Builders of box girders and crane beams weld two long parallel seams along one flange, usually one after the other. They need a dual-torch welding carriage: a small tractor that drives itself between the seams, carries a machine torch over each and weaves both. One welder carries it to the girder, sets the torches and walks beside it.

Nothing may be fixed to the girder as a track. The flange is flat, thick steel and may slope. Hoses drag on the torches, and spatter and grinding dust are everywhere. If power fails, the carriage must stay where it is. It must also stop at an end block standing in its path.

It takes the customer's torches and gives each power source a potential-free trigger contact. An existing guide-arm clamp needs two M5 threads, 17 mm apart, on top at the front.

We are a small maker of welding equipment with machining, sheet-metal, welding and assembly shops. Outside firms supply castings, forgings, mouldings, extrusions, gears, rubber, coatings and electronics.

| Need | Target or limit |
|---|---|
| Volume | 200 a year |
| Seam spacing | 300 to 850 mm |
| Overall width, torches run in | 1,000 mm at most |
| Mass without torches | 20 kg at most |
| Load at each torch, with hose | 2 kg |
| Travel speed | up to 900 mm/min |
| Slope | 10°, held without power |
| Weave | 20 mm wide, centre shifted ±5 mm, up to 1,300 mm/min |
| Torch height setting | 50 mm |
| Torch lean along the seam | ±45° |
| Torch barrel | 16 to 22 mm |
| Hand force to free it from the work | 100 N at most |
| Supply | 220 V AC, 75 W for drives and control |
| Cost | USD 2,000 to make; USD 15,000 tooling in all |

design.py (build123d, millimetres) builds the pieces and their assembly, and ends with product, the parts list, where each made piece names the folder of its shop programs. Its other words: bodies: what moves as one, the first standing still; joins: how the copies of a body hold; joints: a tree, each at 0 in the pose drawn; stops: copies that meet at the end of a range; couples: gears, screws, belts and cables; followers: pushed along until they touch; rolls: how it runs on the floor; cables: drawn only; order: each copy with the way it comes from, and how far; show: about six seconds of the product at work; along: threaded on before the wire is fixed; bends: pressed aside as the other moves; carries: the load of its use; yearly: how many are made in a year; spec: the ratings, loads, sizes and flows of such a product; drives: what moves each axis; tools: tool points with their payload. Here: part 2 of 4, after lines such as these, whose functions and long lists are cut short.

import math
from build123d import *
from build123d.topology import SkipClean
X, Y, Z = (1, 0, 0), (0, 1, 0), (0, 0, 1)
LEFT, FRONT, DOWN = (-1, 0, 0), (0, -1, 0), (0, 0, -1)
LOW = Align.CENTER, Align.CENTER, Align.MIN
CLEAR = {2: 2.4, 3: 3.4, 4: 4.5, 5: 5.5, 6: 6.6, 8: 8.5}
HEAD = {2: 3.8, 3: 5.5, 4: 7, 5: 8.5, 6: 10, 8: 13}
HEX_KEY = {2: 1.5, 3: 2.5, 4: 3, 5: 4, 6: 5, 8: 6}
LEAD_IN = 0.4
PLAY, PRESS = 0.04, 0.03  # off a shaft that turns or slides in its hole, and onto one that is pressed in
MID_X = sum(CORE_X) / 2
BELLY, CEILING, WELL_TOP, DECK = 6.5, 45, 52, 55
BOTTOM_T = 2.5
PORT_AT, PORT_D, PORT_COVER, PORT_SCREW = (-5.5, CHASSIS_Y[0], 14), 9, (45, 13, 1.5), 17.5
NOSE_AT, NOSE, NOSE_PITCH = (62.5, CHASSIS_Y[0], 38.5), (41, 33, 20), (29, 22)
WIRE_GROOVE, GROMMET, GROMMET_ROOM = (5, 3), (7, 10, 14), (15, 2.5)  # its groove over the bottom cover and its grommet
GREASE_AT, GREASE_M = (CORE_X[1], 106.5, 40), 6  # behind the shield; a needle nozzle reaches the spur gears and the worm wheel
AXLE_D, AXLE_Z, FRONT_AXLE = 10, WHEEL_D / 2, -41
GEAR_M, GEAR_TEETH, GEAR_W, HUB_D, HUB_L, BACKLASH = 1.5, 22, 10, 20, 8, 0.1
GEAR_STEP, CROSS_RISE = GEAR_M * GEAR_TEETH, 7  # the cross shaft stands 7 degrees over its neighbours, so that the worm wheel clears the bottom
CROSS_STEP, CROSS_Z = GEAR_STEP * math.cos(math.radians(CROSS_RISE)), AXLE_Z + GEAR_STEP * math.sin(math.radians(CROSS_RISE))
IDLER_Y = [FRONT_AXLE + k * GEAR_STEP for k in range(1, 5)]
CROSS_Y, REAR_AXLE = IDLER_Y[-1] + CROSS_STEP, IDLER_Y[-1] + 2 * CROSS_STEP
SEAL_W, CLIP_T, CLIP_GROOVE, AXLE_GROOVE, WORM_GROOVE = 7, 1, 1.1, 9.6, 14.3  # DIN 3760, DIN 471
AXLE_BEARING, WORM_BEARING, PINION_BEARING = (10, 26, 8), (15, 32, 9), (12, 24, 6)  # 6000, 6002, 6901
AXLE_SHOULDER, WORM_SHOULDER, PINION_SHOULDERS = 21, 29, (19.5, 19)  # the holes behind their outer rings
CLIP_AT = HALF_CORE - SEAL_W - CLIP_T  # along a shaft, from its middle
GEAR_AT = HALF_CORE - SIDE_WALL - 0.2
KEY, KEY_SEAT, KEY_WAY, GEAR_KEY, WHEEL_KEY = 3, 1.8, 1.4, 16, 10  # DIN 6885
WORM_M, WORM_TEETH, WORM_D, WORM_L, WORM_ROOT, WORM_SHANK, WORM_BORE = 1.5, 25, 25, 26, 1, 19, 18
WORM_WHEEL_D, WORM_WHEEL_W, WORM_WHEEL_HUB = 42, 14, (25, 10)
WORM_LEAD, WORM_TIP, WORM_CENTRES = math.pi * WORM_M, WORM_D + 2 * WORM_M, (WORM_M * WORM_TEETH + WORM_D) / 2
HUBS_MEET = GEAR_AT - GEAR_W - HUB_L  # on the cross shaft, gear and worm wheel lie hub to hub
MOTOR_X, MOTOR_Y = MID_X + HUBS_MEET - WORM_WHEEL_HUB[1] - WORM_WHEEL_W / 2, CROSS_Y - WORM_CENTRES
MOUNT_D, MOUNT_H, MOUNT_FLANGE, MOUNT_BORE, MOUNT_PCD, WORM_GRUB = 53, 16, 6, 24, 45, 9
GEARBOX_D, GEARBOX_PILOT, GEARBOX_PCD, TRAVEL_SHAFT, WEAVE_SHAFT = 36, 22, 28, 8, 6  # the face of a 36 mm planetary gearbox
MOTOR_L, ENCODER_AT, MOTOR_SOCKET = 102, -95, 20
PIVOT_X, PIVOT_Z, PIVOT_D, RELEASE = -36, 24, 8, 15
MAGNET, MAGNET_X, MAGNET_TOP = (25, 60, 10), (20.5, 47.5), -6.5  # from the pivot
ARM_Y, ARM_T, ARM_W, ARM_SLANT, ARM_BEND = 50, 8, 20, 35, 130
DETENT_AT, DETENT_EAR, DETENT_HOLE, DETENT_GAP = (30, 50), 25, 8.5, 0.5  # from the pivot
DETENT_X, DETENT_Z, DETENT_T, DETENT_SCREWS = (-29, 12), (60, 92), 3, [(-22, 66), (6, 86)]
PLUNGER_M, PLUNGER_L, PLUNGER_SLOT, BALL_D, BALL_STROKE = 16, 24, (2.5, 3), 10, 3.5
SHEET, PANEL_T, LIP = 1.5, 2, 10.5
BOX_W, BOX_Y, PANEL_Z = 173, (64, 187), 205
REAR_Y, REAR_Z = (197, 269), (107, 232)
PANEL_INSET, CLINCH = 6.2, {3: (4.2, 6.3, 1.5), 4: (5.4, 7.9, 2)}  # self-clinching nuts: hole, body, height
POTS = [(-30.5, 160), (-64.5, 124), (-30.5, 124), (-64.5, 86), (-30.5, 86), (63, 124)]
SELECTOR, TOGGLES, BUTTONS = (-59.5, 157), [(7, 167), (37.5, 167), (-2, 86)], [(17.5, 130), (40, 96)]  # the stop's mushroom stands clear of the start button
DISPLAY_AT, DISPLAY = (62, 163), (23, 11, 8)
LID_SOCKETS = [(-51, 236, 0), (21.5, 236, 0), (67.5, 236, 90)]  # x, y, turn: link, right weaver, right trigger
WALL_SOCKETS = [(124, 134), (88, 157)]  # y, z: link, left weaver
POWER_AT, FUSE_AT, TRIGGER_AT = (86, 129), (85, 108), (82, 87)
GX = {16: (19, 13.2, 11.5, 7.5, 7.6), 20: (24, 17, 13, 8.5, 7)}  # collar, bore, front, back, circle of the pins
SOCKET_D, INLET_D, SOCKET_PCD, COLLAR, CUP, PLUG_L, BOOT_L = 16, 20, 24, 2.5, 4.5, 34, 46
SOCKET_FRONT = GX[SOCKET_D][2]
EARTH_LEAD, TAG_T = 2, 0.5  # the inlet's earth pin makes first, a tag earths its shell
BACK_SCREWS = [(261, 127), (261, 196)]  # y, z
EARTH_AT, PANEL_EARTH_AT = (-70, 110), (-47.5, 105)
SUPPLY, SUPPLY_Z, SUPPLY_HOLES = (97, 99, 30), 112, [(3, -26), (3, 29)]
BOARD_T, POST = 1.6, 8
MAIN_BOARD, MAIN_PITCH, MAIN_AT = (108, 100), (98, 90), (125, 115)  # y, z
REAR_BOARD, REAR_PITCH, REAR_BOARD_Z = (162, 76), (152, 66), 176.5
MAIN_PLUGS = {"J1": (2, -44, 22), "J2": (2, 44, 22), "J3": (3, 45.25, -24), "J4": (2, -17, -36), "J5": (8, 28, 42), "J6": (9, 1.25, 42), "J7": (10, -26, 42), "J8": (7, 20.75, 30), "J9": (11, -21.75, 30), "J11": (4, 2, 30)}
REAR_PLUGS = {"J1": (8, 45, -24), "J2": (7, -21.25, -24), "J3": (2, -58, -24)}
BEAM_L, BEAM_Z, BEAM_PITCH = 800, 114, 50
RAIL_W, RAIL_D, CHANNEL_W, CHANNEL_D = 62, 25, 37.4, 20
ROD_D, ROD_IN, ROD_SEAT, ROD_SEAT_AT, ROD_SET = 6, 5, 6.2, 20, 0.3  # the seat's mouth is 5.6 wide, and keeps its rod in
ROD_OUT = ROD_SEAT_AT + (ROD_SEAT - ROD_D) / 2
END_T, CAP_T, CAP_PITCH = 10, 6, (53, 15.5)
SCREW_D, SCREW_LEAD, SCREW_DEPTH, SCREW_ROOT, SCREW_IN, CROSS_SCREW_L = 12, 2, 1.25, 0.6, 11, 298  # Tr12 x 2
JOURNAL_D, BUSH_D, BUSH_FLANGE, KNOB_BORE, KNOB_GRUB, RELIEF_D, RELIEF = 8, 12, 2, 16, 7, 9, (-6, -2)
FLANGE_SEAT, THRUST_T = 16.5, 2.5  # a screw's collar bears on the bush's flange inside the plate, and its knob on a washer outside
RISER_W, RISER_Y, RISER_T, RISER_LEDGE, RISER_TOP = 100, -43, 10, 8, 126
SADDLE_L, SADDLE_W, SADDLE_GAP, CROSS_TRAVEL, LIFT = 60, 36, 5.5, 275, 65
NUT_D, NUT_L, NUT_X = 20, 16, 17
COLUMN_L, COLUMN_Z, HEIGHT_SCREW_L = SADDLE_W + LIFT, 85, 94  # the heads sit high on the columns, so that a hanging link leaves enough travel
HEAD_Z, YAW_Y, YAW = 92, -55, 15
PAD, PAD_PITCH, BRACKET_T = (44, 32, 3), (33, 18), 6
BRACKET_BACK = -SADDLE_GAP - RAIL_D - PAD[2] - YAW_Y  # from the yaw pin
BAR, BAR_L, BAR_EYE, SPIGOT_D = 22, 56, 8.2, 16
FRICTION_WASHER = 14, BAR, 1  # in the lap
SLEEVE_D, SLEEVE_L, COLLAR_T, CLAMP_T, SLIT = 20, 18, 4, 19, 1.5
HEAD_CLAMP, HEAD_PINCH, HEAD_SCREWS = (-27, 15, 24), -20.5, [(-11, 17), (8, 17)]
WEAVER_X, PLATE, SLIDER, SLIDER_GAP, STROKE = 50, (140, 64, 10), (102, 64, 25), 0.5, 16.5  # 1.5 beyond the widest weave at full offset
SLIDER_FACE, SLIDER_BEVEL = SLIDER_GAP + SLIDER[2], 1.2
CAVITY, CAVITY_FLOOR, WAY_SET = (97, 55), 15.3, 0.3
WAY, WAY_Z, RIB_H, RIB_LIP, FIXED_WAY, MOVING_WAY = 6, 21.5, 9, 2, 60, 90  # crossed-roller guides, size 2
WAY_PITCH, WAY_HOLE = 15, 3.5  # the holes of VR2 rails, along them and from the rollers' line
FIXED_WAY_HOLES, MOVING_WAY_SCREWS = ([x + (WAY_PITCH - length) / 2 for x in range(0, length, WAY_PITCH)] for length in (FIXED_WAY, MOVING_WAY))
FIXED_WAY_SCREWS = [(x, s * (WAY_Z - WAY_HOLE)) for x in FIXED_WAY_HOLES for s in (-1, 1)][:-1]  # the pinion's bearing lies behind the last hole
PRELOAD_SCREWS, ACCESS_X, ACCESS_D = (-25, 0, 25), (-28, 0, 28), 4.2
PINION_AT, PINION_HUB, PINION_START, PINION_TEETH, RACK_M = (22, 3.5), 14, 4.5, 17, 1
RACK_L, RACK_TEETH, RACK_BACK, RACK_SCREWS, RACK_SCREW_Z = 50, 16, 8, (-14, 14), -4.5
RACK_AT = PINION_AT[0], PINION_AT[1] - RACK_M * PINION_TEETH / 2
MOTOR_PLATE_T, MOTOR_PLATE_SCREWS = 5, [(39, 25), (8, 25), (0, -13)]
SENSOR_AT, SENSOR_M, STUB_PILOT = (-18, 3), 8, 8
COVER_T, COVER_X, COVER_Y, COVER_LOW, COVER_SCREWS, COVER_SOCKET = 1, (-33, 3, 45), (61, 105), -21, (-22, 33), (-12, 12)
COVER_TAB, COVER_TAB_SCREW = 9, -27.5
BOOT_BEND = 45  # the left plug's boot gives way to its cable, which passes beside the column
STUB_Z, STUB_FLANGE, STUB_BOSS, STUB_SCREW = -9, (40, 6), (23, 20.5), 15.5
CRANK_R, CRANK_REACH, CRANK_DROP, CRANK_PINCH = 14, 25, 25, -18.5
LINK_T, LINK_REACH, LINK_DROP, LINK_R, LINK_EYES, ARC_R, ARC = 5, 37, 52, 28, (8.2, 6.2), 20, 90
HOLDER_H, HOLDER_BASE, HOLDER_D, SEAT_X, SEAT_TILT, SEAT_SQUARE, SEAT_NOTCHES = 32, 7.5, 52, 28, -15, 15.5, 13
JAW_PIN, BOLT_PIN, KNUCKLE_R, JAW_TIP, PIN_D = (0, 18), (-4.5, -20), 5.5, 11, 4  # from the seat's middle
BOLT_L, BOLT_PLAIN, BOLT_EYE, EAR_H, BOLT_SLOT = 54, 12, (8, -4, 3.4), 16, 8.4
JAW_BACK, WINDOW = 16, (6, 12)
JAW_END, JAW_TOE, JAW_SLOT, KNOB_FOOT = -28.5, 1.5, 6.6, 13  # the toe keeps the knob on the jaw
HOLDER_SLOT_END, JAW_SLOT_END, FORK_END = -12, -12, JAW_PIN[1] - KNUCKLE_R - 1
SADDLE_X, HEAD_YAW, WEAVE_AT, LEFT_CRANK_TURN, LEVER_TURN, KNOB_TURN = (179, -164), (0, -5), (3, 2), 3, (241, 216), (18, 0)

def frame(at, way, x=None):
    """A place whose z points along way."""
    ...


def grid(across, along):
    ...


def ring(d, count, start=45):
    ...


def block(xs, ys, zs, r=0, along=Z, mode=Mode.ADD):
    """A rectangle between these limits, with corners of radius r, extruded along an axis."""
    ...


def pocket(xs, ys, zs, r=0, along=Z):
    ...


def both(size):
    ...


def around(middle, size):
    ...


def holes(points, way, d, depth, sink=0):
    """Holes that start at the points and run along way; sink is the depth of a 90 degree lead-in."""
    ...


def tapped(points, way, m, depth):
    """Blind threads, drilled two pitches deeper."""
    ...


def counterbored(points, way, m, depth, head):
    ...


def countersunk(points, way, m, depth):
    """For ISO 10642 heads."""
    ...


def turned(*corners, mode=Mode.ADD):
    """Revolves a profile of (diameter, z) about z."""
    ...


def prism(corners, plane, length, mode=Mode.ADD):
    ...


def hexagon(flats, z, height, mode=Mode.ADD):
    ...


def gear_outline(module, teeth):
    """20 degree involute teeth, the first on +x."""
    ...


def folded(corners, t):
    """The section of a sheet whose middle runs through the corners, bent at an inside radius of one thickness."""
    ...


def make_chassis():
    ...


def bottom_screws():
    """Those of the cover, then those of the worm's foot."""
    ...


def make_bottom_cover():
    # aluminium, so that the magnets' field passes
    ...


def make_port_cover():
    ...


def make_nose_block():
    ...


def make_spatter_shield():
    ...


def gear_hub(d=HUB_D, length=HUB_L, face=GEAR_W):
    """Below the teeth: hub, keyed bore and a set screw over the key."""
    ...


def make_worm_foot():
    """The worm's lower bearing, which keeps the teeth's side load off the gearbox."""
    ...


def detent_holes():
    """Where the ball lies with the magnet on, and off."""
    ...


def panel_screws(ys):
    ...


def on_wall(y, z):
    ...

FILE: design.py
def make_slide_nut():
    # A barrel nut, tapped Tr12 x 2 along z; it turns in the saddle to suit its screw, which keeps it in
    with BuildPart() as nut:
        Cylinder((NUT_D - PLAY) / 2, NUT_L, rotation=(90, 0, 0))
        chamfer(nut.edges().filter_by(GeomType.CIRCLE), LEAD_IN)
        holes([(0, 0, -NUT_D)], Z, SCREW_D, 2 * NUT_D)
    return nut.part


# ---------------------------------------------------------------- heads


def make_insulating_pad():
    """Keeps heat from the column; the sleeves break the way of the welding current."""
    with BuildPart() as pad:
        Box(*PAD, align=LOW)
        holes([(x, y, 0) for x, y in grid(*PAD_PITCH)], Z, CLEAR[4], PAD[2])
    return pad.part


def make_head_bracket():
    """About the yaw pin; its lug is the lower half of the lap."""
    face = BRACKET_BACK - BRACKET_T
    with BuildPart() as bracket:
        block(both(PAD[0]), (face, BRACKET_BACK), both(PAD[1]))
        with BuildSketch():
            Circle(BAR / 2)
            Rectangle(BAR, face, align=(Align.CENTER, Align.MIN))
        extrude(amount=-BAR / 2)
        holes([(0, 0, 0)], DOWN, 8, BAR)
        counterbored([(x, face, z) for x, z in grid(*PAD_PITCH)], Y, 4, BRACKET_T, 4)
    return bracket.part


def make_head_bar():
    """About the yaw pin; the corners of its tail stop it on the bracket."""
    yaw = math.radians(YAW)
    tail = (BRACKET_BACK - BRACKET_T - BAR / 2 * math.sin(yaw)) / math.cos(yaw)
    with BuildPart() as bar:
        block(both(BAR), (-BAR_L, tail), both(BAR))
        chamfer(bar.edges().filter_by(Axis.Y), 2)
        pocket(both(BAR), (-BAR / 2 - 0.5, tail), (-BAR, FRICTION_WASHER[2]))
        holes([(0, 0, 0)], Z, BAR_EYE, BAR)
        with Locations(frame((0, -BAR_L, 0), FRONT)):
            Cylinder((SPIGOT_D - PLAY) / 2, SLEEVE_L, align=LOW)
        chamfer(bar.edges().group_by(Axis.Y)[0], LEAD_IN)
    return bar.part


def make_insulating_sleeve():
    """Bonded to its spigot, and closed all round so that no spatter bridges it."""
    with BuildPart() as sleeve:
        turned((SPIGOT_D, 0), (SLEEVE_D + 4, 0), (SLEEVE_D + 4, COLLAR_T), (SLEEVE_D - PLAY, COLLAR_T), (SLEEVE_D - PLAY, SLEEVE_L - LEAD_IN), (SLEEVE_D - 2 * LEAD_IN, SLEEVE_L), (SPIGOT_D, SLEEVE_L))
    return sleeve.part


def make_head_clamp():
    """About the bar; the weaver's plate lies on y = 0."""
    inner, r, top = HEAD_CLAMP
    with BuildPart() as clamp:
        block((inner, r), (0, CLAMP_T), (-r, top))
        fillet(clamp.edges().filter_by(Axis.Y).sort_by_distance((r, 0, -r))[0], r)
        chamfer(clamp.edges().filter_by(Axis.Y).group_by(Axis.X)[0], 1.5)
        holes([(0, CLAMP_T, 0)], FRONT, SLEEVE_D, CLAMP_T, LEAD_IN)
        pocket((inner, 0), (0, CLAMP_T), both(SLIT))
        holes([(HEAD_PINCH, CLAMP_T / 2, -r)], Z, CLEAR[6], r)
        tapped([(HEAD_PINCH, CLAMP_T / 2, 0)], Z, 6, 13)
        counterbored([(x, CLAMP_T, z) for x, z in HEAD_SCREWS], FRONT, 5, CLAMP_T, 8)
    return clamp.part


# ---------------------------------------------------------------- weavers


def make_weaver_plate():
    t, rib, shoulder = PLATE[2], both(CAVITY[0] - 2 * STROKE), WAY_Z - WAY
    with BuildPart() as plate:
        block(both(PLATE[0]), (0, t), both(PLATE[1]), 3, Y)
        for s in (-1, 1):  # ribs carry the guides and stop the slider, and their lips take the preload
            block(rib, (-RIB_H, 0), (s * shoulder, s * (WAY_Z - 0.2)))
            block(rib, (-RIB_H - RIB_LIP, 0), (s * (shoulder - RIB_LIP), s * shoulder))
        # the stroke brings each screw of the moving ways to one of these, to be locked after preloading; the cover shuts them
        holes([(x, t, z) for x in ACCESS_X for z in both(2 * (WAY_Z + WAY_HOLE))], FRONT, ACCESS_D, t)
        holes([(PINION_AT[0], t, PINION_AT[1])], FRONT, PINION_BEARING[1], PINION_BEARING[2], LEAD_IN)
        holes([(PINION_AT[0], t, PINION_AT[1])], FRONT, PINION_SHOULDERS[0], t)
        holes([(SENSOR_AT[0], t, SENSOR_AT[1])], FRONT, SENSOR_M, t)  # M8 x 1
        counterbored([(x, t, z) for x, z in FIXED_WAY_SCREWS], FRONT, 3, t + RIB_H, 4)
        holes([(x, t, z) for x, z in MOTOR_PLATE_SCREWS], FRONT, 4, t)
        holes([(x - WEAVER_X, t, s * z) for x, z in HEAD_SCREWS for s in (-1, 1)], FRONT, 5, t)
        tapped([(x, t / 2, PLATE[1] / 2) for x in COVER_SCREWS], DOWN, 3, 6)
        tapped([(x, t, COVER_TAB_SCREW) for x in COVER_SCREWS], FRONT, 3, 6)
    return plate.part


def make_slider():
    with BuildPart() as slider:
        block(both(SLIDER[0]), (-SLIDER_FACE, -SLIDER_GAP), both(SLIDER[1]), 2, Y)
        chamfer(slider.edges().group_by(Axis.Y)[0], SLIDER_BEVEL)
        pocket(both(CAVITY[0]), (-CAVITY_FLOOR, 0), (-CAVITY[1] / 2, CAVITY[1] / 2 + WAY_SET), 3.2, Y)
        tapped([(x, -CAVITY_FLOOR, z) for x in MOVING_WAY_SCREWS for z in both(2 * (WAY_Z + WAY_HOLE))], FRONT, 2, 5)
        tapped([(RACK_AT[0] + x, -CAVITY_FLOOR, RACK_AT[1] + RACK_SCREW_Z) for x in RACK_SCREWS] + [(SENSOR_AT[0], -CAVITY_FLOOR, SENSOR_AT[1])], FRONT, 3, 7)
        holes([(x, -RIB_H - WAY / 2, SLIDER[1] / 2) for x in PRELOAD_SCREWS], DOWN, 4, 6)
        holes([(x, -SLIDER_FACE, STUB_Z) for x in both(2 * STUB_SCREW)], Y, 4, SLIDER_FACE - CAVITY_FLOOR)
        holes([(0, -SLIDER_FACE, STUB_Z)], Y, STUB_PILOT, 1.5)  # the stub's pilot
    return slider.part


def make_rack():
    # its pitch line lies on x, with a gap in the middle
    pitch, lean = math.pi * RACK_M, math.tan(math.radians(20))
    half = pitch / 4 + BACKLASH / 2
    with BuildPart() as rack:
        block(both(RACK_L), (0, GEAR_W), (-RACK_BACK, RACK_M))
        with BuildSketch(Plane.XZ):
            with GridLocations(pitch, 0, RACK_TEETH - 1, 1):
                Polygon(*[(s * (half + z * lean), z) for s, z in ((-1, -1.25 * RACK_M), (1, -1.25 * RACK_M), (1, RACK_M), (-1, RACK_M))], align=None)
        extrude(amount=-GEAR_W, mode=Mode.SUBTRACT)
        holes([(x, 0, RACK_SCREW_Z) for x in RACK_SCREWS], Y, CLEAR[3], GEAR_W)
    return rack.part


def make_pinion():
    # z = 0 lies in the plate's front face, and the teeth stand in the slider
    shoulder, start = PINION_BEARING[2] - PLATE[2], PINION_START
    with BuildPart() as pinion:
        turned((0, -PLATE[2] - 1), (11.2, -PLATE[2] - 1), (PINION_BEARING[0], -PLATE[2] - 0.6), (PINION_BEARING[0], shoulder), (PINION_HUB, shoulder), (PINION_HUB, start), (0, start))
        extrude(Plane.XY.offset(start) * gear_outline(RACK_M, PINION_TEETH), amount=GEAR_W, dir=Z)
        holes([(0, 0, -PLATE[2] - 1)], Z, WEAVE_SHAFT, 30, LEAD_IN)
        holes([(PINION_HUB / 2, 0, 0)], LEFT, 4, PINION_HUB / 2)
    return pinion.part


def make_motor_plate():
    # it also keeps the pinion's bearing in
    x, z = PINION_AT
    with BuildPart() as plate:
        block((-5, 43), (0, MOTOR_PLATE_T), (-18, 30), 3, Y)
        holes([(x, MOTOR_PLATE_T, z)], FRONT, GEARBOX_PILOT, 2.2, LEAD_IN)
        holes([(x, 0, z)], Y, PINION_SHOULDERS[1], MOTOR_PLATE_T)
        countersunk([(x + a, 0, z + b) for a, b in ring(GEARBOX_PCD, 4)], Y, 3, MOTOR_PLATE_T)
        holes([(a, 0, b) for a, b in MOTOR_PLATE_SCREWS], Y, CLEAR[4], MOTOR_PLATE_T)
        holes([(a, 0, WAY_Z + WAY_HOLE) for a in ACCESS_X[1:]], Y, CLEAR[3], MOTOR_PLATE_T)  # for a key to the upper way's screws
    return plate.part


def cover_corners(inset, front):
    (inner, step, outer), (short, long) = COVER_X, COVER_Y
    return [(outer - inset, front), (outer - inset, long - inset), (step + inset, long - inset), (step + inset, short - inset), (inner + inset, short - inset), (inner + inset, front)]


def make_cover_band():
    with BuildPart() as band:
        extrude(Plane.XY.offset(COVER_LOW) * folded(cover_corners(COVER_T / 2, PLATE[2]), COVER_T), amount=PLATE[1] / 2 - COVER_LOW, dir=Z)
        holes([(COVER_SOCKET[0], COVER_Y[0], COVER_SOCKET[1])], FRONT, SOCKET_D + 0.2, COVER_T)
    return band.part


def cover_side(front):
    with BuildPart() as side:
        with BuildSketch() as outline:
            Polygon(*cover_corners(0, front), align=None)
            fillet(outline.vertices().filter_by(lambda v: v.Y > PLATE[2]), 2 * COVER_T)
        extrude(amount=COVER_T)
    return side.part


def make_cover_floor():
    """Its tab is screwed to the back of the plate."""
    flat, middle = PLATE[2] + 4 * COVER_T, COVER_T / 2
    with BuildPart() as floor:
        add(cover_side(flat))
        tab = folded([(flat, middle), (PLATE[2] + middle, middle), (PLATE[2] + middle, -COVER_TAB)], COVER_T)
        extrude(Plane.YZ.offset(COVER_X[0]) * tab, amount=COVER_X[2] - COVER_X[0], dir=X)
        holes([(x, PLATE[2], COVER_TAB_SCREW - COVER_LOW + COVER_T) for x in COVER_SCREWS], Y, CLEAR[3], COVER_T)
    return floor.part


def make_cover_roof():
    """It laps over the plate's edge."""
    with BuildPart() as roof:
        add(cover_side(1))
        holes([(x, PLATE[2] / 2, 0) for x in COVER_SCREWS], Z, CLEAR[3], COVER_T)
    return roof.part


def stub_ends():
    """Pilot, spigot and screw holes of both stubs."""
    end, d = STUB_BOSS[1] + SLEEVE_L, SPIGOT_D - PLAY
    turned((0, -1.2), (STUB_PILOT - PLAY, -1.2), (STUB_PILOT - PLAY, 0), (d, 0), (d, end - LEAD_IN), (d - 2 * LEAD_IN, end), (0, end))
    holes([(x, 0, 0) for x in both(2 * STUB_SCREW)], Z, CLEAR[4], STUB_FLANGE[1])


def make_round_stub():
    with BuildPart() as stub:
        Cylinder(STUB_FLANGE[0] / 2, STUB_FLANGE[1], align=LOW)
        Cylinder(STUB_BOSS[0] / 2, STUB_BOSS[1], align=LOW)
        stub_ends()
    return stub.part


def make_square_stub():
    with BuildPart() as stub:
        Box(STUB_FLANGE[0], STUB_BOSS[0], STUB_FLANGE[1], align=LOW)
        Box(STUB_BOSS[0], *STUB_BOSS, align=LOW)
        stub_ends()
    return stub.part


# ---------------------------------------------------------------- cranks, links and torch clamps


def make_crank():
    with BuildPart() as crank:
        block((-CRANK_R, CRANK_REACH), both(CLAMP_T), (-CRANK_DROP, CRANK_R))
        fillet(crank.edges().filter_by(Axis.Y).sort_by_distance((-CRANK_R, 0, CRANK_R))[0], CRANK_R)
        chamfer(crank.edges().filter_by(Axis.Y).sort_by_distance((CRANK_REACH, 0, -CRANK_DROP))[0], 8)
        holes([(0, CLAMP_T / 2, 0)], FRONT, SLEEVE_D, CLAMP_T, LEAD_IN)
        holes([(0, -CLAMP_T / 2, 0)], Y, SLEEVE_D, 1, LEAD_IN)
        pocket(both(SLIT), both(CLAMP_T), (-CRANK_DROP, 0))
        holes([(-CRANK_R, 0, CRANK_PINCH)], X, CLEAR[6], CRANK_R)
        tapped([(0, 0, CRANK_PINCH)], X, 6, 13)
        holes([(CRANK_REACH, 0, 0)], LEFT, 8, CRANK_REACH)
    return crank.part


def make_link():
    """x forward and y up from its pivot."""
    eye = LINK_REACH, -LINK_DROP
    with BuildPart() as link:
        with BuildSketch() as outline:
            w = CLAMP_T / 2
            Polygon((-w, CRANK_R), (-w, eye[1] - LINK_R), (eye[0], eye[1] - LINK_R), (eye[0], eye[1] + LINK_R), (w, eye[1] + LINK_R), (w, CRANK_R), align=None)
            fillet(outline.vertices().filter_by(lambda v: v.X < eye[0] - 1), 8)
            with Locations(eye):
                Circle(LINK_R)
            with BuildLine(mode=Mode.PRIVATE) as arc:
                CenterArc(eye, ARC_R, -ARC, 2 * ARC)
            SlotArc(arc.wire(), CLEAR[6], mode=Mode.SUBTRACT)
        extrude(amount=LINK_T)
        holes([(0, 0, 0)], Z, LINK_EYES[0], LINK_T)
        holes([(*eye, 0)], Z, LINK_EYES[1], LINK_T)
    return link.part


SEAT = Pos(SEAT_X, 0, 0) * Rot(0, 0, SEAT_TILT)  # its y is the line on which holder and jaw meet


def on_seat(a, b):
    return tuple((SEAT * Pos(a, b)).position)[:2]


def torch_seat():
    """Two vees with notched flanks, for torch barrels of 16 to 22 mm; on these the jaw stands 1 to 29 degrees open."""
    RectangleRounded(SEAT_SQUARE, SEAT_SQUARE, 1.2, rotation=45, mode=Mode.SUBTRACT)
    RectangleRounded(SEAT_NOTCHES, SEAT_NOTCHES, 0.5, mode=Mode.SUBTRACT)


def holder_section():
    """Two thin webs keep the torch's heat from the link."""
    pin = on_seat(*JAW_PIN)
    with BuildSketch() as section:
        Rectangle(HOLDER_BASE, HOLDER_D + 1, align=(Align.MIN, Align.CENTER))
        Rectangle(2 * HOLDER_BASE, 19, align=(Align.MIN, Align.CENTER))
        Polygon((2 * HOLDER_BASE, -23), (on_seat(0, -23.8)[0], -23), on_seat(0, JAW_PIN[1] - KNUCKLE_R), pin, (pin[0], pin[1] + KNUCKLE_R), (2 * HOLDER_BASE, pin[1] + KNUCKLE_R), align=None)
        with Locations(pin):
            Circle(KNUCKLE_R)
        with Locations((HOLDER_BASE + WINDOW[0] / 2, 0)):
            RectangleRounded(*WINDOW, 1, mode=Mode.SUBTRACT)
        with Locations(SEAT):
            torch_seat()
    return section.sketch


def make_torch_holder():
    pin, room = on_seat(*JAW_PIN), KNUCKLE_R + 0.5
    with BuildPart() as holder:
        extrude(holder_section(), amount=HOLDER_H / 2, both=True)
        for s in (-1, 1):  # leaves an ear for the jaw's fork
            pocket((pin[0] - room, 50), (pin[1] - room, 40), (s * EAR_H / 2, s * HOLDER_H), room)
        with BuildSketch(Plane.YZ):  # the base's ends follow the link's disc
            Circle(HOLDER_D)
            Circle(HOLDER_D / 2, mode=Mode.SUBTRACT)
        extrude(amount=HOLDER_BASE, mode=Mode.SUBTRACT)
        pocket((2 * HOLDER_BASE - 1, SEAT_X), (-30, HOLDER_SLOT_END), both(BOLT_SLOT))  # for the swing bolt
        holes([(*at, -HOLDER_H / 2) for at in (pin, on_seat(*BOLT_PIN))], Z, PIN_D, HOLDER_H)
        holes([(0, y, 0) for y in (0, -ARC_R)], X, 6, HOLDER_BASE)
    return holder.part


def jaw_section():
    """About the seat's middle."""
    toe = BOLT_PIN[1] - KNOB_FOOT / 2 - 0.2
    with BuildSketch() as section:
        Polygon((0, JAW_END), (JAW_TIP + JAW_TOE, JAW_END), (JAW_TIP + JAW_TOE, toe), (JAW_TIP, toe), (JAW_TIP, -9.5), (JAW_BACK, -4), (JAW_BACK, 4.5), (JAW_PIN[0] + 4.4, JAW_PIN[1] + 3), JAW_PIN, align=None)
        fillet(section.vertices().group_by(Axis.X)[-1], 8)
        fillet(section.vertices().group_by(Axis.Y)[0], 1)
        with Locations(JAW_PIN):
            Circle(KNUCKLE_R)
        torch_seat()
    return section.sketch


def make_torch_jaw():
    with BuildPart() as jaw:
        extrude(jaw_section(), amount=HOLDER_H / 2, both=True)
        pocket((-10, 20), (FORK_END, 30), both(EAR_H + 0.2))
        pocket((-10, 20), (-30, JAW_SLOT_END), both(JAW_SLOT))
        holes([(*JAW_PIN, -HOLDER_H / 2)], Z, PIN_D + 0.1, HOLDER_H)
    return jaw.part


def make_swing_bolt():
    """M6, with its eye at the origin."""
    d, end, neck = BOLT_EYE
    with BuildPart() as bolt:
        turned((0, end), (d - 2, end), (d, end + 1), (d, neck), (6, neck), (6, BOLT_L - 0.7), (4.6, BOLT_L), (0, BOLT_L))
        holes([(d / 2, 0, 0)], LEFT, PIN_D + 0.1, d)
    return bolt.part


# ---------------------------------------------------------------- standard parts


def shank(m, length):
    tip = min(0.12 * m, 0.6)
    return (0, -length), (m - 2 * tip, -length), (m, tip - length)


def cap_screw(m, length):
    with BuildPart() as screw:
        turned(*shank(m, length), (m, 0), (HEAD[m], 0), (HEAD[m], 0.9 * m), (0.9 * HEAD[m], m), (0, m))
        hexagon(HEX_KEY[m], 0.45 * m, m, Mode.SUBTRACT)
    return screw.part


def button_screw(m, length):
    d, k, key = {4: (7.6, 2.2, 2.5), 6: (10.5, 3.3, 4), 8: (14, 4.4, 5)}[m]
    with BuildPart() as screw:
        turned(*shank(m, length), (m, 0), (d, 0), (d, k), (0, k))
        fillet(screw.edges().sort_by(Axis.Z)[-1], 0.85 * k)
        hexagon(key, 0.4 * k, k, Mode.SUBTRACT)
    return screw.part


def pan_screw(m, length):
    with BuildPart() as screw:
        turned(*shank(m, length), (m, 0), (5.6, 0), (5.6, 2.4), (0, 2.4))
        fillet(screw.edges().sort_by(Axis.Z)[-1], 1.3)
        with Locations((0, 0, 2.4)):
            Box(2.8, 0.6, 2.6, mode=Mode.SUBTRACT)
            Box(0.6, 2.8, 2.6, mode=Mode.SUBTRACT)
    return screw.part


def sunk_screw(m, length):
    with BuildPart() as screw:
        turned(*shank(m, length), (m, -0.62 * m), (2.24 * m, 0), (0, 0))
        hexagon(2, -1.3, 2, Mode.SUBTRACT)
    return screw.part


def set_screw(m, length):
    with BuildPart() as screw:
        turned(*shank(m, length), (m, 0), (0, 0))
        hexagon(m / 2, -m / 2, m, Mode.SUBTRACT)
    return screw.part


def hex_nut(d, flats, height):
    with BuildPart() as nut:
        hexagon(flats, 0, height)
        holes([(0, 0, 0)], Z, d, height)
    return nut.part

def dome_nut():
    with BuildPart() as nut:
        hexagon(13, 0, 6.4)
        Cylinder(6.15, 9.8, align=LOW)
        with Locations((0, 0, 9.8)):
            Sphere(6.15)
        holes([(0, 0, 0)], Z, 8, 9.6)
    return nut.part


def tube(bore, outside, length):
    with BuildPart() as part:
        turned((bore, 0), (outside, 0), (outside, length), (bore, length))
    return part.part


def spring_pin(d, length):
    """ISO 8752."""
    with BuildPart() as pin:
        turned((0.6 * d, 0), (0.9 * d, 0), (d, 0.2 * d), (d, length - 0.2 * d), (0.9 * d, length), (0.6 * d, length))
        pocket(both(0.4), (0, d), (0, length))
    return pin.part


def bearing_rings(bore, outside, width):
    split = bore + 0.32 * (outside - bore)
    return tube(bore, split, width), tube(split + 0.2, outside, width)


def circlip(groove, width, lug):
    with BuildPart() as clip:
        with BuildSketch():
            with Locations((0, 0.2 * width)):
                Circle(groove / 2 + 0.8 * width)
            Rectangle(8.4, groove, align=(Align.CENTER, Align.MAX))
            Circle(groove / 2 + lug, mode=Mode.INTERSECT)
            Circle(groove / 2, mode=Mode.SUBTRACT)
            Rectangle(2.4, groove, align=(Align.CENTER, Align.MAX), mode=Mode.SUBTRACT)
            with Locations(*[(x, -math.sqrt((groove / 2 + lug - 1.5) ** 2 - x * x)) for x in both(5.4)]):
                Circle(0.75, mode=Mode.SUBTRACT)
        extrude(amount=CLIP_T)
    return clip.part


def parallel_key(length):
    with BuildPart() as key:
        with BuildSketch():
            SlotOverall(length, KEY)
        extrude(amount=KEY)
    return key.part


def flanged_bush(body):
    with BuildPart() as bush:
        turned((JOURNAL_D, -body), (BUSH_D - 0.4, -body), (BUSH_D, 0.2 - body), (BUSH_D, 0), (16, 0), (16, BUSH_FLANGE), (JOURNAL_D, BUSH_FLANGE))
    return bush.part


def clinch_nut(m):
    hole, body, height = CLINCH[m]
    with BuildPart() as nut:
        turned((m, -0.9), (hole, -0.9), (hole, 0), (body, 0), (body, height), (m, height))
    return nut.part


def clinch_stud(m, length):
    with BuildPart() as stud:
        turned((0, 0), (m, 0), (m, length - 0.5), (m - 1, length), (0, length))
    return stud.part


def nylon_insert_nut():
    """ISO 10511, M3."""
    with BuildPart() as nut:
        add(hex_nut(3, 5.5, 2.4))
        turned((3, 2.4), (5.2, 2.4), (4.4, 4), (3, 4))
    return nut.part


def make_grommet():
    bore, hole, rim = GROMMET
    with BuildPart() as grommet:
        turned((bore, 2), (rim, 2), (rim, 0), (hole, 0), (hole, -SHEET), (rim, -SHEET), (rim, -SHEET - 2), (bore, -SHEET - 2))
        for d, r in ((rim, 0.8), (bore, 0.4)):
            fillet(grommet.edges().filter_by(GeomType.CIRCLE).filter_by(lambda edge: abs(2 * edge.radius - d) < 0.01), r)
    return grommet.part


# ---------------------------------------------------------------- bought units


def make_axle_seal():
    with BuildPart() as seal:
        lip = AXLE_D - 1  # drawn as moulded; the shaft stretches it
        turned((lip, 1.5), (13, 1.5), (14, SEAL_W - 1.5), (23, SEAL_W - 1.5), (23, 0), (AXLE_BEARING[1], 0), (AXLE_BEARING[1], SEAL_W), (12, SEAL_W), (lip, 2.3))
    return seal.part


def make_sealing_cap():
    with BuildPart() as cap:
        turned((0, SEAL_W - 1.5), (23, SEAL_W - 1.5), (23, 0), (AXLE_BEARING[1], 0), (AXLE_BEARING[1], SEAL_W), (0, SEAL_W))
    return cap.part


def worm_gap(z):
    """The section at z of the gap that the worm rolls out of its wheel; the worm lies along y, on the wheel's +x."""
    r, lean, climb = WORM_M * WORM_TEETH / 2, math.tan(math.radians(20)), WORM_LEAD / (2 * math.pi)
    deep, shallow = math.sqrt((WORM_TIP / 2 + WORM_M / 4) ** 2 - z * z), WORM_CENTRES - WORM_WHEEL_D / 2

    def flank(u, side):
        """Where the wheel is touched by the flank's point that lies u from the worm's axis."""
        out = math.hypot(u, z)
        y = side * (WORM_LEAD / 4 + BACKLASH + (WORM_D / 2 - out) * lean) + climb * math.atan2(z, u)
        touch = (r + u - WORM_CENTRES) / (side * lean * u / out + climb * z / out ** 2)
        return Vector(WORM_CENTRES - u, touch).rotate(Axis.Z, math.degrees((y - touch) / r))

    flanks = [[flank(u, side) for u in (deep - WORM_M / 4, (deep + shallow) / 2, shallow)] for side in (-1, 1)]
    with BuildSketch(Plane.XY.offset(z)) as gap:
        with BuildLine():
            for points in flanks:
                ThreePointArc(*points)
            Polyline(flanks[0][0], *[points[0].normalized() * (WORM_CENTRES - deep) for points in flanks], flanks[1][0])
            Line(flanks[0][2], flanks[1][2])
        make_face()
    return gap.sketch


def make_worm_wheel():
    """Throated, so that it bears on the worm along a line."""
    middle = Pos(0, 0, WORM_WHEEL_HUB[1] + WORM_WHEEL_W / 2 - GEAR_W - HUB_L)
    with BuildPart(mode=Mode.PRIVATE) as gap:
        loft([worm_gap(k * (WORM_WHEEL_W + 0.4) / 4) for k in range(-2, 3)])
    with BuildPart() as wheel:
        with Locations(middle):
            Cylinder(WORM_WHEEL_D / 2, WORM_WHEEL_W)
            Torus(WORM_CENTRES, WORM_D / 2 - WORM_M, mode=Mode.SUBTRACT)
            with PolarLocations(0, WORM_TEETH, 90 + 2 * CROSS_RISE):
                add(gap.part, mode=Mode.SUBTRACT)
        gear_hub(*WORM_WHEEL_HUB, WORM_WHEEL_W)
    return wheel.part


def make_ball_plunger():
    """Its nose lies on z = 0."""
    r = BALL_D / 2
    lip = 0.12 * r
    mouth = math.sqrt(r * r - (r - BALL_STROKE - lip) ** 2) + 0.02
    with BuildPart() as body:
        with Locations((0, 0, -PLUNGER_L / 2)):
            Cylinder(PLUNGER_M / 2, PLUNGER_L)
        chamfer(body.edges().filter_by(GeomType.CIRCLE), 0.08 * PLUNGER_M)
        with Locations((0, 0, -lip / 2)):
            Cylinder(mouth, lip, mode=Mode.SUBTRACT)  # rolled in, keeps the ball
        with Locations((0, 0, -lip - 0.3 * PLUNGER_L)):
            Cylinder(r + 0.05, 0.6 * PLUNGER_L, mode=Mode.SUBTRACT)  # room for the spring
        with Locations((0, 0, PLUNGER_SLOT[1] / 2 - PLUNGER_L)):
            Box(2 * PLUNGER_M, *PLUNGER_SLOT, mode=Mode.SUBTRACT)
    return body.part


def make_detent_ball():
    with BuildPart() as ball:
        with Locations((0, 0, BALL_STROKE - BALL_D / 2)):
            Sphere(BALL_D / 2)
    return ball.part


def make_magnet():
    with BuildPart() as magnet:
        Box(*MAGNET, align=(Align.CENTER, Align.CENTER, Align.MAX))
    return magnet.part


def gearbox(length, pilot, shaft):
    turned((0, -length), (GEARBOX_D, -length), (GEARBOX_D, -0.4), (GEARBOX_D - 0.8, 0), (GEARBOX_PILOT - PLAY, 0), (GEARBOX_PILOT - PLAY, pilot), (shaft + 0.1, pilot), (shaft + 0.1, -7), (0, -7))
    holes([(x, y, 0) for x, y in ring(GEARBOX_PCD, 4)], DOWN, 3, 7)


def make_travel_motor():
    with BuildPart() as motor:
        gearbox(33, 2.5, TRAVEL_SHAFT)
        turned((0, -MOTOR_L), (33, -MOTOR_L), (34, 1 - MOTOR_L), (34, -90), (35.6, -89), (35.6, -33), (0, -33))  # the encoder lies under the end cap
        block(both(14), (16, MOTOR_SOCKET), around(ENCODER_AT, 5))  # six-way socket of motor and encoder
    return motor.part


def make_weave_motor():
    with BuildPart() as motor:
        block(both(35), both(35), (-86, -34))
        chamfer(motor.edges().filter_by(Axis.Z), 3)
        gearbox(34, 2, WEAVE_SHAFT)
        block(both(12), (-22, -17), (-85, -77))  # socket of its lead
    return motor.part


def motor_shaft(d, flat):
    with BuildPart() as shaft:
        turned((0, -7), (d, -7), (d, 19.6), (d - 0.8, 20), (0, 20))
        pocket((d / 2 - flat, d), both(d), (5, 20))
    return shaft.part


def make_fixed_way():
    with BuildPart() as way:
        y, gap = -RIB_H - WAY / 2, WAY_Z - 0.1
        prism([(-RIB_H, WAY_Z - WAY), (-RIB_H, gap), (y + 1.1, gap), (y, WAY_Z + 1), (y - 1.1, gap), (-RIB_H - WAY, gap), (-RIB_H - WAY, WAY_Z - WAY)], Plane.YZ.offset(-FIXED_WAY / 2), FIXED_WAY)
        holes([(x, -RIB_H, WAY_Z - WAY_HOLE) for x in FIXED_WAY_HOLES], FRONT, 3, WAY)
    return way.part


def make_moving_way():
    with BuildPart() as way:
        y, gap, back = -RIB_H - WAY / 2, WAY_Z + 0.1, WAY - CAVITY_FLOOR
        prism([(back, WAY_Z + WAY), (back, gap), (y + 0.94, gap), (y, WAY_Z + 1.04), (y - 0.94, gap), (-CAVITY_FLOOR, gap), (-CAVITY_FLOOR, WAY_Z + WAY)], Plane.YZ.offset(-MOVING_WAY / 2), MOVING_WAY)
        for d, depth in ((CLEAR[2], WAY), (4.1, 2.1)):
            holes([(x, back, WAY_Z + WAY_HOLE) for x in MOVING_WAY_SCREWS], FRONT, d, depth)
    return way.part


def make_home_sensor():
    with BuildPart() as sensor:
        turned((0, 0), (7, 0), (8, 0.5), (8, 28), (5, 30), (0, 30))
    return sensor.part


def make_limit_switch():
    with BuildPart() as switch:
        turned((0, -11), (12, -11), (12, 0), (9, 1), (6.1, 1), (6.1, -8), (0, -8))
        block((-3, 3), both(4), (-17, -11))  # terminals
    return switch.part


def make_limit_plunger():
    with BuildPart() as plunger:
        turned((0, -4), (6, -4), (6, 14), (10, 14), (10, 25), (0, 25))
        fillet(plunger.edges().sort_by(Axis.Z)[-1], 3)
        hexagon(9, 9, 3.5)
        hexagon(11, 14, 7)
    return plunger.part


def star_knob(d, hub, height):
    with BuildPart() as knob:
        with BuildSketch(Plane.XY.offset(height - 14)) as star:
            Circle(d / 2)
            with PolarLocations(0.66 * d, 5, 36):
                Circle(0.26 * d, mode=Mode.SUBTRACT)
            fillet(star.vertices().filter_by(lambda v: abs(v.Y) > 0.1), 0.1 * d)
        extrude(amount=14)
        fillet(knob.edges().group_by(Axis.Z)[-1] + knob.edges().group_by(Axis.Z)[0], 3)
        Cylinder(hub / 2, height - 14, align=LOW)
        holes([(0, 0, 0)], Z, JOURNAL_D, KNOB_BORE)
        holes([(hub / 2, 0, KNOB_GRUB)], LEFT, 4, hub / 2)
        holes([(0, 0, height)], DOWN, 14, 2)
    return knob.part


def make_knob_cap():
    with BuildPart() as cap:
        turned((0, -2), (14, -2), (14, 0), (12, 0.5), (0, 0.5))
    return cap.part


def make_clamping_lever():
    with BuildPart() as lever:
        for x, z, w, h in ((0, 24, 14, 14), (22, 30, 12, 10), (62, 38, 9, 6)):
            with BuildSketch(Plane((x, 0, z), x_dir=Y, z_dir=X)):
                RectangleRounded(w, h, 1.5)
        loft(ruled=True)
        turned((13, 6), (19, 6), (19, 14), (16, 31), (13, 33), (9, 33), (9, 27), (5, 27), (5, 14), (13, 14))
        holes([(0, 0, 0)], Z, 5, 40)
        holes([(0, 0, 27)], Z, 9, 10)
    return lever.part


def make_lever_stud():
    with BuildPart() as stud:
        turned(*shank(8, 20), (8, 0), (13, 0), (13, 14), (5, 14), (5, 27), (8, 27), (8, 33.5), (0, 33.5))
        hexagon(3, 31, 3, Mode.SUBTRACT)
    return stud.part


def make_knurled_knob():
    with BuildPart() as knob:
        turned((6, 0), (KNOB_FOOT, 0), (KNOB_FOOT, 2), (17, 8), (37, 8), (39, 9.5), (39, 17.5), (37, 19), (6, 19))
        prism([p for pair in zip(ring(40.4, 48, 0), ring(39.2, 48, 3.75)) for p in pair], Plane.XY.offset(9.5), 8)
        holes([(0, 0, 0)], Z, 6, 19)
    return knob.part


def socket_shell(d=SOCKET_D, flanged=False):
    """GX16 or GX20; z = 0 is the panel's outer face."""
    collar, bore, front, back, _ = GX[d]
    rim, t = (30, 1.5) if flanged else (collar, COLLAR)
    with BuildPart() as shell:
        turned((bore, -back), (d, -back), (d, 0), (rim, 0), (rim, t), (d, t), (d, front), (bore, front))
        if flanged:
            holes([(x, y, 0) for x, y in ring(SOCKET_PCD, 3, 90)], Z, 3.2, t)
    return shell.part


def contacts(count, d=SOCKET_D):
    """Weavers have seven and the link eight, so that no plug fits the wrong socket."""
    middle = count > 6
    return ring(GX[d][4], count - middle, 0) + [(0, 0)] * middle


def socket_insert(count, d=SOCKET_D):
    _, bore, front, back, _ = GX[d]
    pin = 2 if count < 4 else 1
    with BuildPart() as insert:
        turned((0, -back), (bore, -back), (bore, 3), (0, 3))
        with Locations(*[(x, y, -back - CUP) for x, y in contacts(count, d)]):
            Cylinder(pin / 2, back + CUP + front - 2.5, align=LOW)
        if d == INLET_D:
            with Locations((*contacts(count, d)[1], front - 2.5)):
                Cylinder(pin / 2, EARTH_LEAD, align=LOW)
    return insert.part


def plug_nose(count):
    """GX16, screwed home on its socket."""
    turned((0, 3), (12.9, 3), (12.9, SOCKET_FRONT), (SOCKET_D, SOCKET_FRONT), (SOCKET_D, 5), (18, 5), (18, 13), (14, 14), (0, 14))
    with Locations(*[(x, y, 5) for x, y in ring(18.6, 18)]):
        Cylinder(0.7, 7, align=LOW, mode=Mode.SUBTRACT)
    holes([(x, y, 3) for x, y in contacts(count)], Z, 1.05, 7)


def cable_plug(count):
    with BuildPart() as plug:
        plug_nose(count)
        turned((0, 14), (14, 14), (14, 25), (10, 28), (10, PLUG_L), (6.2, PLUG_L), (6.2, PLUG_L - 1), (0, PLUG_L - 1))
        block(both(14), both(5), (PLUG_L - 5.5, PLUG_L - 1.5))  # cable clamp
        with Locations(*[frame((x, 0, PLUG_L - 3.5), Y) for x in both(11)]):
            Cylinder(1.4, 7.4)
    return plug.part


def make_booted_plug():
    with BuildPart() as plug:
        plug_nose(7)
    return plug.part


def boot_grip():
    turned((0, 14), (16, 14), (16, 29), (12, PLUG_L), (0, PLUG_L))
    for z in (19, 22, 25):
        turned((14.6, z), (18, z), (18, z + 1), (14.6, z + 1), mode=Mode.SUBTRACT)


def make_plug_boot():
    with BuildPart() as boot:
        boot_grip()
        turned((0, PLUG_L), (12, PLUG_L), (8.5, BOOT_L), (0, BOOT_L))
        for z in (36, 39, 42):
            turned((8.5, z), (18, z), (18, z + 1), (8.5, z + 1), mode=Mode.SUBTRACT)
    return boot.part


def along_boot(share):
    """A place on the bent boot's tail, which curves toward +x."""
    r = (BOOT_L - PLUG_L) / math.radians(BOOT_BEND)
    return Pos(r, 0, PLUG_L) * Rot(0, share * BOOT_BEND, 0) * Pos(-r, 0)


def make_bent_boot():
    with BuildPart() as boot:
        boot_grip()
        for share, d in ((0, 11), (0.5, 9.5), (1, 8.5)):
            with BuildSketch(Plane(along_boot(share))):
                Circle(d / 2)
        loft()
    return boot.part


def make_fuse_holder():
    with BuildPart() as holder:
        turned((0, -26), (10, -26), (10, -9), (12, -9), (12, 0), (15, 0), (15, 3), (13, 3), (12.5, 13), (0, 13))
        with Locations((-3, 0, -28), (3, 0, -28)):
            Box(0.6, 3, 4)
    return holder.part


def d_shaft():
    turned((0, 0), (6, 0), (6, 15), (0, 15))
    pocket((1.5, 3), both(6), (7, 15))


def make_potentiometer():
    """z = 0 is the panel's outer face, as for all its controls."""
    with BuildPart() as pot:
        turned((0, -PANEL_T - 8.5), (16.5, -PANEL_T - 8.5), (16.5, -PANEL_T), (7, -PANEL_T), (7, 4), (0, 4))
        block((0, 14), both(12), (-PANEL_T - 6, -PANEL_T - 4))  # lugs
        d_shaft()
    return pot.part


def make_selector():
    with BuildPart() as switch:
        turned((0, -PANEL_T - 12), (18, -PANEL_T - 12), (18, -PANEL_T), (9, -PANEL_T), (9, 4), (0, 4))
        block(both(8), both(8), (-PANEL_T - 16, -PANEL_T - 12))  # lugs
        d_shaft()
    return switch.part


def knob_bore():
    holes([(0, 0, 0)], Z, 14.4, 4.2)
    with BuildSketch() as bore:
        Circle(2.97)
        with Locations((4.5, 0)):
            Rectangle(6, 6, mode=Mode.SUBTRACT)
    extrude(bore.sketch, amount=15, mode=Mode.SUBTRACT)
    holes([(0, 0, 0)], Z, 6, 7.2)


def make_panel_knob():
    with BuildPart() as knob:
        turned((0, 0.8), (20.5, 0.8), (20.5, 3), (16, 5.5), (14.5, 19), (12, 19), (12, 18), (0, 18))
        with Locations(*[(x, y, 6.5) for x, y in ring(16.4, 14)]):
            Cylinder(1.1, 13, align=LOW, mode=Mode.SUBTRACT)
        with PolarLocations(9.5, 1, 240):  # pointer
            Box(3, 0.8, 12, mode=Mode.SUBTRACT)
        knob_bore()
    return knob.part


def make_knob_inlay():
    with BuildPart() as inlay:
        turned((0, 18), (12, 18), (12, 19), (0, 19.3))
    return inlay.part


def make_selector_knob():
    with BuildPart() as knob:
        turned((0, 0.8), (18, 0.8), (18, 4), (13, 6), (12, 18), (11, 19), (0, 19))
        prism([(-3, -4), (-9, -0.8), (-9, 0.8), (-3, 4)], Plane.XY.offset(4), 14)  # pointer
        knob_bore()
    return knob.part


def make_toggle():
    with BuildPart() as switch:
        block(both(27), both(16), (-PANEL_T - 17, -PANEL_T))
        turned((0, -PANEL_T), (12, -PANEL_T), (12, 7), (0, 7))
        with Locations(*[(x, 0, -PANEL_T - 20) for x in (-9, 0, 9)]):
            Box(0.8, 6, 6)
    return switch.part


def make_toggle_boot():
    """Its nut holds the switch in the panel; it is drawn with the lever inside."""
    with BuildPart() as boot:
        turned((12, 0), (19.5, 0), (19.5, 3), (16, 5), (15, 8), (10, 12), (0, 12), (0, 7), (12, 7))
        with Locations(Pos(0, 0, 9) * Rot(0, 14, 0)):
            Cylinder(3, 17, align=LOW)
            with Locations((0, 0, 17)):
                Sphere(3.2)
    return boot.part


def make_push_button():
    with BuildPart() as button:
        turned((0, -16), (10, -16), (10, -9), (12, -9), (12, 0), (17, 0), (17, 12), (15.5, 13.5), (9.6, 13.5), (9.6, 8), (0, 8))
        block(both(6), both(2), (-21, -16))
    return button.part


def make_emergency_stop():
    """Short behind the panel, so that the panel's leads pass under it."""
    with BuildPart() as button:
        turned((0, -21), (14.5, -21), (14.5, -9), (SOCKET_D, -9), (SOCKET_D, 0), (38, 0), (38, 1.2), (20, 1.2), (20, 5), (12, 5), (12, 9), (0, 9))
        block(both(6), both(2), (-25, -21))
    return button.part


def make_stop_mushroom():
    with BuildPart() as mushroom:
        turned((0, 9), (24, 9), (30, 12), (30, 18), (26, 21), (0, 21))
    return mushroom.part


def make_button_cap():
    with BuildPart() as cap:
        turned((0, 10), (9.5, 10), (9.5, 18), (0, 18))
        fillet(cap.edges().sort_by(Axis.Z)[-1], 1.5)
    return cap.part


def make_display():
    with BuildPart() as display:
        Box(*DISPLAY, align=LOW)
        with BuildSketch(Plane.XY.offset(DISPLAY[2])):
            with GridLocations(7.5, 0, 3, 1):
                Rectangle(4.6, 8)
                with GridLocations(0, 3.6, 1, 2):
                    Rectangle(2.8, 2.7, mode=Mode.SUBTRACT)
        extrude(amount=-0.2, mode=Mode.SUBTRACT)
    return display.part


def make_power_supply():
    """Its five screw terminals lie on the step at +y."""
    w, h, t = SUPPLY
    with BuildPart() as supply:
        Box(w, h, t, align=LOW)
        pocket(both(w - 4), (h / 2 - 17, h / 2), (8, t))
        block(both(50), (h / 2 - 14, h / 2 - 2), (8, 22))
        holes([(x, y, 0) for x, y in SUPPLY_HOLES], Z, 3, 4)
        with Locations((0, -9, t)):
            with GridLocations(10, 0, 8, 1):
                Box(4, 60, 1, mode=Mode.SUBTRACT)
    return supply.part


def board_plug(ways):
    """A JST XH header with its keyed plug in it."""
    with BuildPart() as plug:
        Box(2.5 * ways + 2.4, 5.8, 7, align=LOW)
        Box(2.5 * ways + 0.8, 4.2, 10, align=LOW)
    return plug.part


def make_inlet_tag():
    with BuildPart() as tag:
        turned((INLET_D + 0.2, 0), (INLET_D + 4, 0), (INLET_D + 4, TAG_T), (INLET_D + 0.2, TAG_T))
        block((INLET_D / 2 + 1, INLET_D - 2), both(5), (0, TAG_T))
    return tag.part


def make_earth_tag():
    with BuildPart() as tag:
        turned((4.3, 0), (8, 0), (8, 0.8), (4.3, 0.8))
        block((3, 8), both(4), (0, 0.8))
        block((8, 15), both(4), (0, 4), 1.5, X)
    return tag.part


# ---------------------------------------------------------------- places

SIDES = "right", "left"
HALF_TOOTH = 180 / GEAR_TEETH
TRAIN = [frame((MID_X, y, AXLE_Z), X, DOWN) * Rot(0, 0, HALF_TOOTH * (1 - k % 2)) for k, y in enumerate([FRONT_AXLE, *IDLER_Y])]
TRAIN += [frame((MID_X, y, z), X, DOWN) * Rot(0, 0, turn) for y, z, turn in ((CROSS_Y, CROSS_Z, 2 * CROSS_RISE), (REAR_AXLE, AXLE_Z, HALF_TOOTH - 4 * CROSS_RISE))]
AXLES, IDLERS, CROSS = [TRAIN[0], TRAIN[6]], TRAIN[1:5], TRAIN[5]
SHAFTS = AXLES + [CROSS]
SHAFT_ENDS = [shaft * end for shaft in SHAFTS for end in (Location(), Rot(180, 0, 0))]
HUBS = [shaft * Pos(0, 0, GEAR_AT) for shaft in SHAFTS] + [CROSS * Pos(0, 0, HUBS_MEET - GEAR_W - HUB_L) * Rot(180, 0, 0)]
UPRIGHT = Pos(MOTOR_X, MOTOR_Y, DECK) * Rot(0, 0, -90)
PIVOT = Pos(PIVOT_X, 0, PIVOT_Z)
ARM = PIVOT * frame((0, ARM_Y, 0), FRONT)
DETENT = frame((0, RAIL_D + RISER_T + DETENT_T, 0), FRONT)
PLUNGER = DETENT * Pos(detent_holes()[0]) * Pos(0, 0, -DETENT_GAP)
TRAVEL_FACE = UPRIGHT * frame((0, 0, MOUNT_H), DOWN, LEFT)
NOSE_PLACE, PORT_PLACE = frame(NOSE_AT, FRONT), frame(PORT_AT, FRONT)
ON_LID = [Pos(x, y, REAR_Z[1]) * Rot(0, 0, turn) for x, y, turn in LID_SOCKETS]
FLANGES = ON_LID[:2] + [on_wall(*at) for at in WALL_SOCKETS] + ON_LID[2:]
MAIN_PLACE = frame((BOX_W / 2 - SHEET - POST, *MAIN_AT), LEFT, FRONT)
REAR_PLACE = frame((0, REAR_Y[0] + SHEET + POST, REAR_BOARD_Z), Y, LEFT)
POSTS = [MAIN_PLACE * Pos(*at) for at in grid(*MAIN_PITCH)] + [REAR_PLACE * Pos(*at) for at in grid(*REAR_PITCH)]
PLUGS = [(board, name, ways, place * Pos(u, v, BOARD_T)) for board, place, plugs in (("Main board-1", MAIN_PLACE, MAIN_PLUGS), ("Rear board-1", REAR_PLACE, REAR_PLUGS)) for name, (ways, u, v) in plugs.items()]
DISPLAY_PLACE = Pos(*DISPLAY_AT, PANEL_Z - POST - BOARD_T)
SUPPLY_PLACE = frame((0, BOX_Y[1] - SHEET, SUPPLY_Z), FRONT)
EARTH, PANEL_EARTH = Pos(*EARTH_AT, DECK + SHEET), frame((*PANEL_EARTH_AT, PANEL_Z - PANEL_T), DOWN)
TAGS = [EARTH * Pos(0, 0, z) * Rot(0, 0, turn) for z, turn in ((3.7, -45), (7.7, 45), (8.5, 0))] + [PANEL_EARTH * Pos(0, 0, 0.5), EARTH * Pos(0, 0, 9.3) * Rot(0, 0, 90)]
INLET_TAG = on_wall(*POWER_AT) * frame((0, 0, -SHEET), DOWN, LEFT)
LID_SCREWS = [Pos(x, y, z) for ys, z in ((BOX_Y, PANEL_Z), (REAR_Y, REAR_Z[1])) for x, y in panel_screws(ys)]
SIDE_SCREWS = [frame((s * BOX_W / 2, y, z), (s, 0, 0)) for s in (1, -1) for y, z in BACK_SCREWS]
POT_PLACES = [Pos(x, y, PANEL_Z) * Rot(0, 0, -90 if x > 0 else 0) for x, y in POTS]
TOGGLE_PLACES = [Pos(x, y, PANEL_Z) * Rot(0, 0, turn) for (x, y), turn in zip(TOGGLES, (180, -90, 90))]
BUTTON_PLACES = [Pos(x, y, PANEL_Z) for x, y in BUTTONS]
BEAM = Pos(0, 0, BEAM_Z)
BEAM_ENDS = [BEAM * frame((s * BEAM_L / 2, 0, 0), (s, 0, 0), (0, 0, -s)) for s in (1, -1)]
OVER = [Location(), Rot(0, 180, 0)]  # the left saddle and weaver are the right ones upside down
SADDLES = [BEAM * Pos(x, 0, 0) * over for x, over in zip(SADDLE_X, OVER)]
NUT_PLACES = [frame((NUT_X, SCREW_IN, 0), X, DOWN), Pos(0, -SADDLE_GAP - SCREW_IN, 0)]
COLUMNS = [Pos(x, -SADDLE_GAP, COLUMN_Z) * Rot(0, 0, 180) for x in SADDLE_X]
CAPS = [column * over * Pos(0, 0, COLUMN_L / 2) for column in COLUMNS for over in OVER]
CROSS_SCREWS = [end * Pos(0, SCREW_IN, 0) * Rot(0, 0, turn) for end, turn in zip(BEAM_ENDS, (-140, -40))]
HEIGHT_SCREWS = [cap * Pos(0, SCREW_IN, 0) * Rot(0, 0, turn) for cap, turn in zip(CAPS[::2], KNOB_TURN)]
BEAM_KNOB, COLUMN_KNOB = (50, 26, 34), (41, 22, 29)
KNOBS = [(screw * Pos(0, 0, plate + THRUST_T + PLAY), size) for screws, plate, size in ((CROSS_SCREWS, END_T, BEAM_KNOB), (HEIGHT_SCREWS, CAP_T, COLUMN_KNOB)) for screw in screws]
BRACKETS = [Pos(x, YAW_Y, HEAD_Z) for x in SADDLE_X]
BARS = [bracket * Rot(0, 0, yaw) for bracket, yaw in zip(BRACKETS, HEAD_YAW)]
HEADS = [bar * Pos(0, -BAR_L - COLLAR_T - CLAMP_T, 0) * over for bar, over in zip(BARS, OVER)]
WEAVERS = [head * Pos(WEAVER_X, -PLATE[2], 0) for head in HEADS]
SLIDERS = [weaver * Pos(at, 0, 0) for weaver, at in zip(WEAVERS, WEAVE_AT)]
PINIONS = [weaver * frame((PINION_AT[0], 0, PINION_AT[1]), FRONT, DOWN) * Rot(0, 0, math.degrees(2 * at / (RACK_M * PINION_TEETH))) for weaver, at in zip(WEAVERS, WEAVE_AT)]
MOTOR_FACE = PLATE[2] + MOTOR_PLATE_T
STEPPERS = [weaver * frame((PINION_AT[0], MOTOR_FACE, PINION_AT[1]), FRONT, LEFT) for weaver in WEAVERS]
COVER_SOCKETS = [weaver * frame((COVER_SOCKET[0], COVER_Y[0], COVER_SOCKET[1]), Y) for weaver in WEAVERS]
SENSORS = [weaver * frame((SENSOR_AT[0], 4 - CAVITY_FLOOR, SENSOR_AT[1]), Y) for weaver in WEAVERS]
STUBS = [slider * frame((0, -SLIDER_FACE, STUB_Z), FRONT) for slider in SLIDERS]
CRANKS = [slider * Pos(0, -SLIDER_FACE - STUB_BOSS[1] - COLLAR_T - CLAMP_T / 2, STUB_Z) * flip for slider, flip in zip(SLIDERS, (Location(), Rot(180, LEFT_CRANK_TURN, 0)))]
LINKS = [CRANKS[0] * frame((CRANK_REACH + LINK_T, 0, 0), LEFT, FRONT), CRANKS[1] * frame((CRANK_REACH, 0, 0), X, Y)]
HOLDERS = [CRANKS[0] * Pos(CRANK_REACH + LINK_T, -LINK_REACH, -LINK_DROP), CRANKS[1] * Pos(CRANK_REACH + LINK_T, LINK_REACH, -LINK_DROP) * Rot(180, 0, 0)]
JAWS = [holder * SEAT for holder in HOLDERS]
BOLTS = [jaw * frame((*BOLT_PIN, 0), X, Z) for jaw in JAWS]


def each(part, places):
    return [place * part for place in places]


if __name__ == "__main__":
    axle_rings, worm_rings, pinion_rings = (bearing_rings(*size) for size in (AXLE_BEARING, WORM_BEARING, PINION_BEARING))
    axle_bearings = [end * Pos(0, 0, CLIP_AT - AXLE_BEARING[2]) for end in SHAFT_ENDS]
    key_floor, pressure_top = AXLE_D / 2 - KEY_SEAT, ROD_OUT + ROD_D / 2 + 5
    assembly = Compound(children=[
        Location() * make_chassis(),  # Chassis-1
        Pos(0, 0, BELLY - BOTTOM_T) * make_bottom_cover(),  # Bottom cover-1
        *each(sunk_screw(3, 8), [frame((x, y, BELLY - BOTTOM_T), DOWN) for x, y in bottom_screws()]),  # Bottom screw
        Pos(MOTOR_X, MOTOR_Y, BELLY) * make_worm_foot(),  # Worm foot-1
        frame(GREASE_AT, X) * set_screw(GREASE_M, 8),  # Grease plug-1
        PORT_PLACE * make_port_cover(),  # Port cover-1
        *each(pan_screw(3, 8), [PORT_PLACE * Pos(x, 0, PORT_COVER[2]) for x in both(2 * PORT_SCREW)]),  # Port screw
        NOSE_PLACE * make_nose_block(),  # Nose block-1
        *each(cap_screw(4, 20), [NOSE_PLACE * Pos(x, y, NOSE[2] - 7) for x, y in grid(*NOSE_PITCH)]),  # Nose screw
        NOSE_PLACE * Pos(0, 0, NOSE[2]) * make_limit_switch(),  # Limit switch-1
        NOSE_PLACE * Pos(0, 0, NOSE[2]) * make_limit_plunger(),  # Limit plunger-1
        Location() * make_spatter_shield(),  # Spatter shield-1
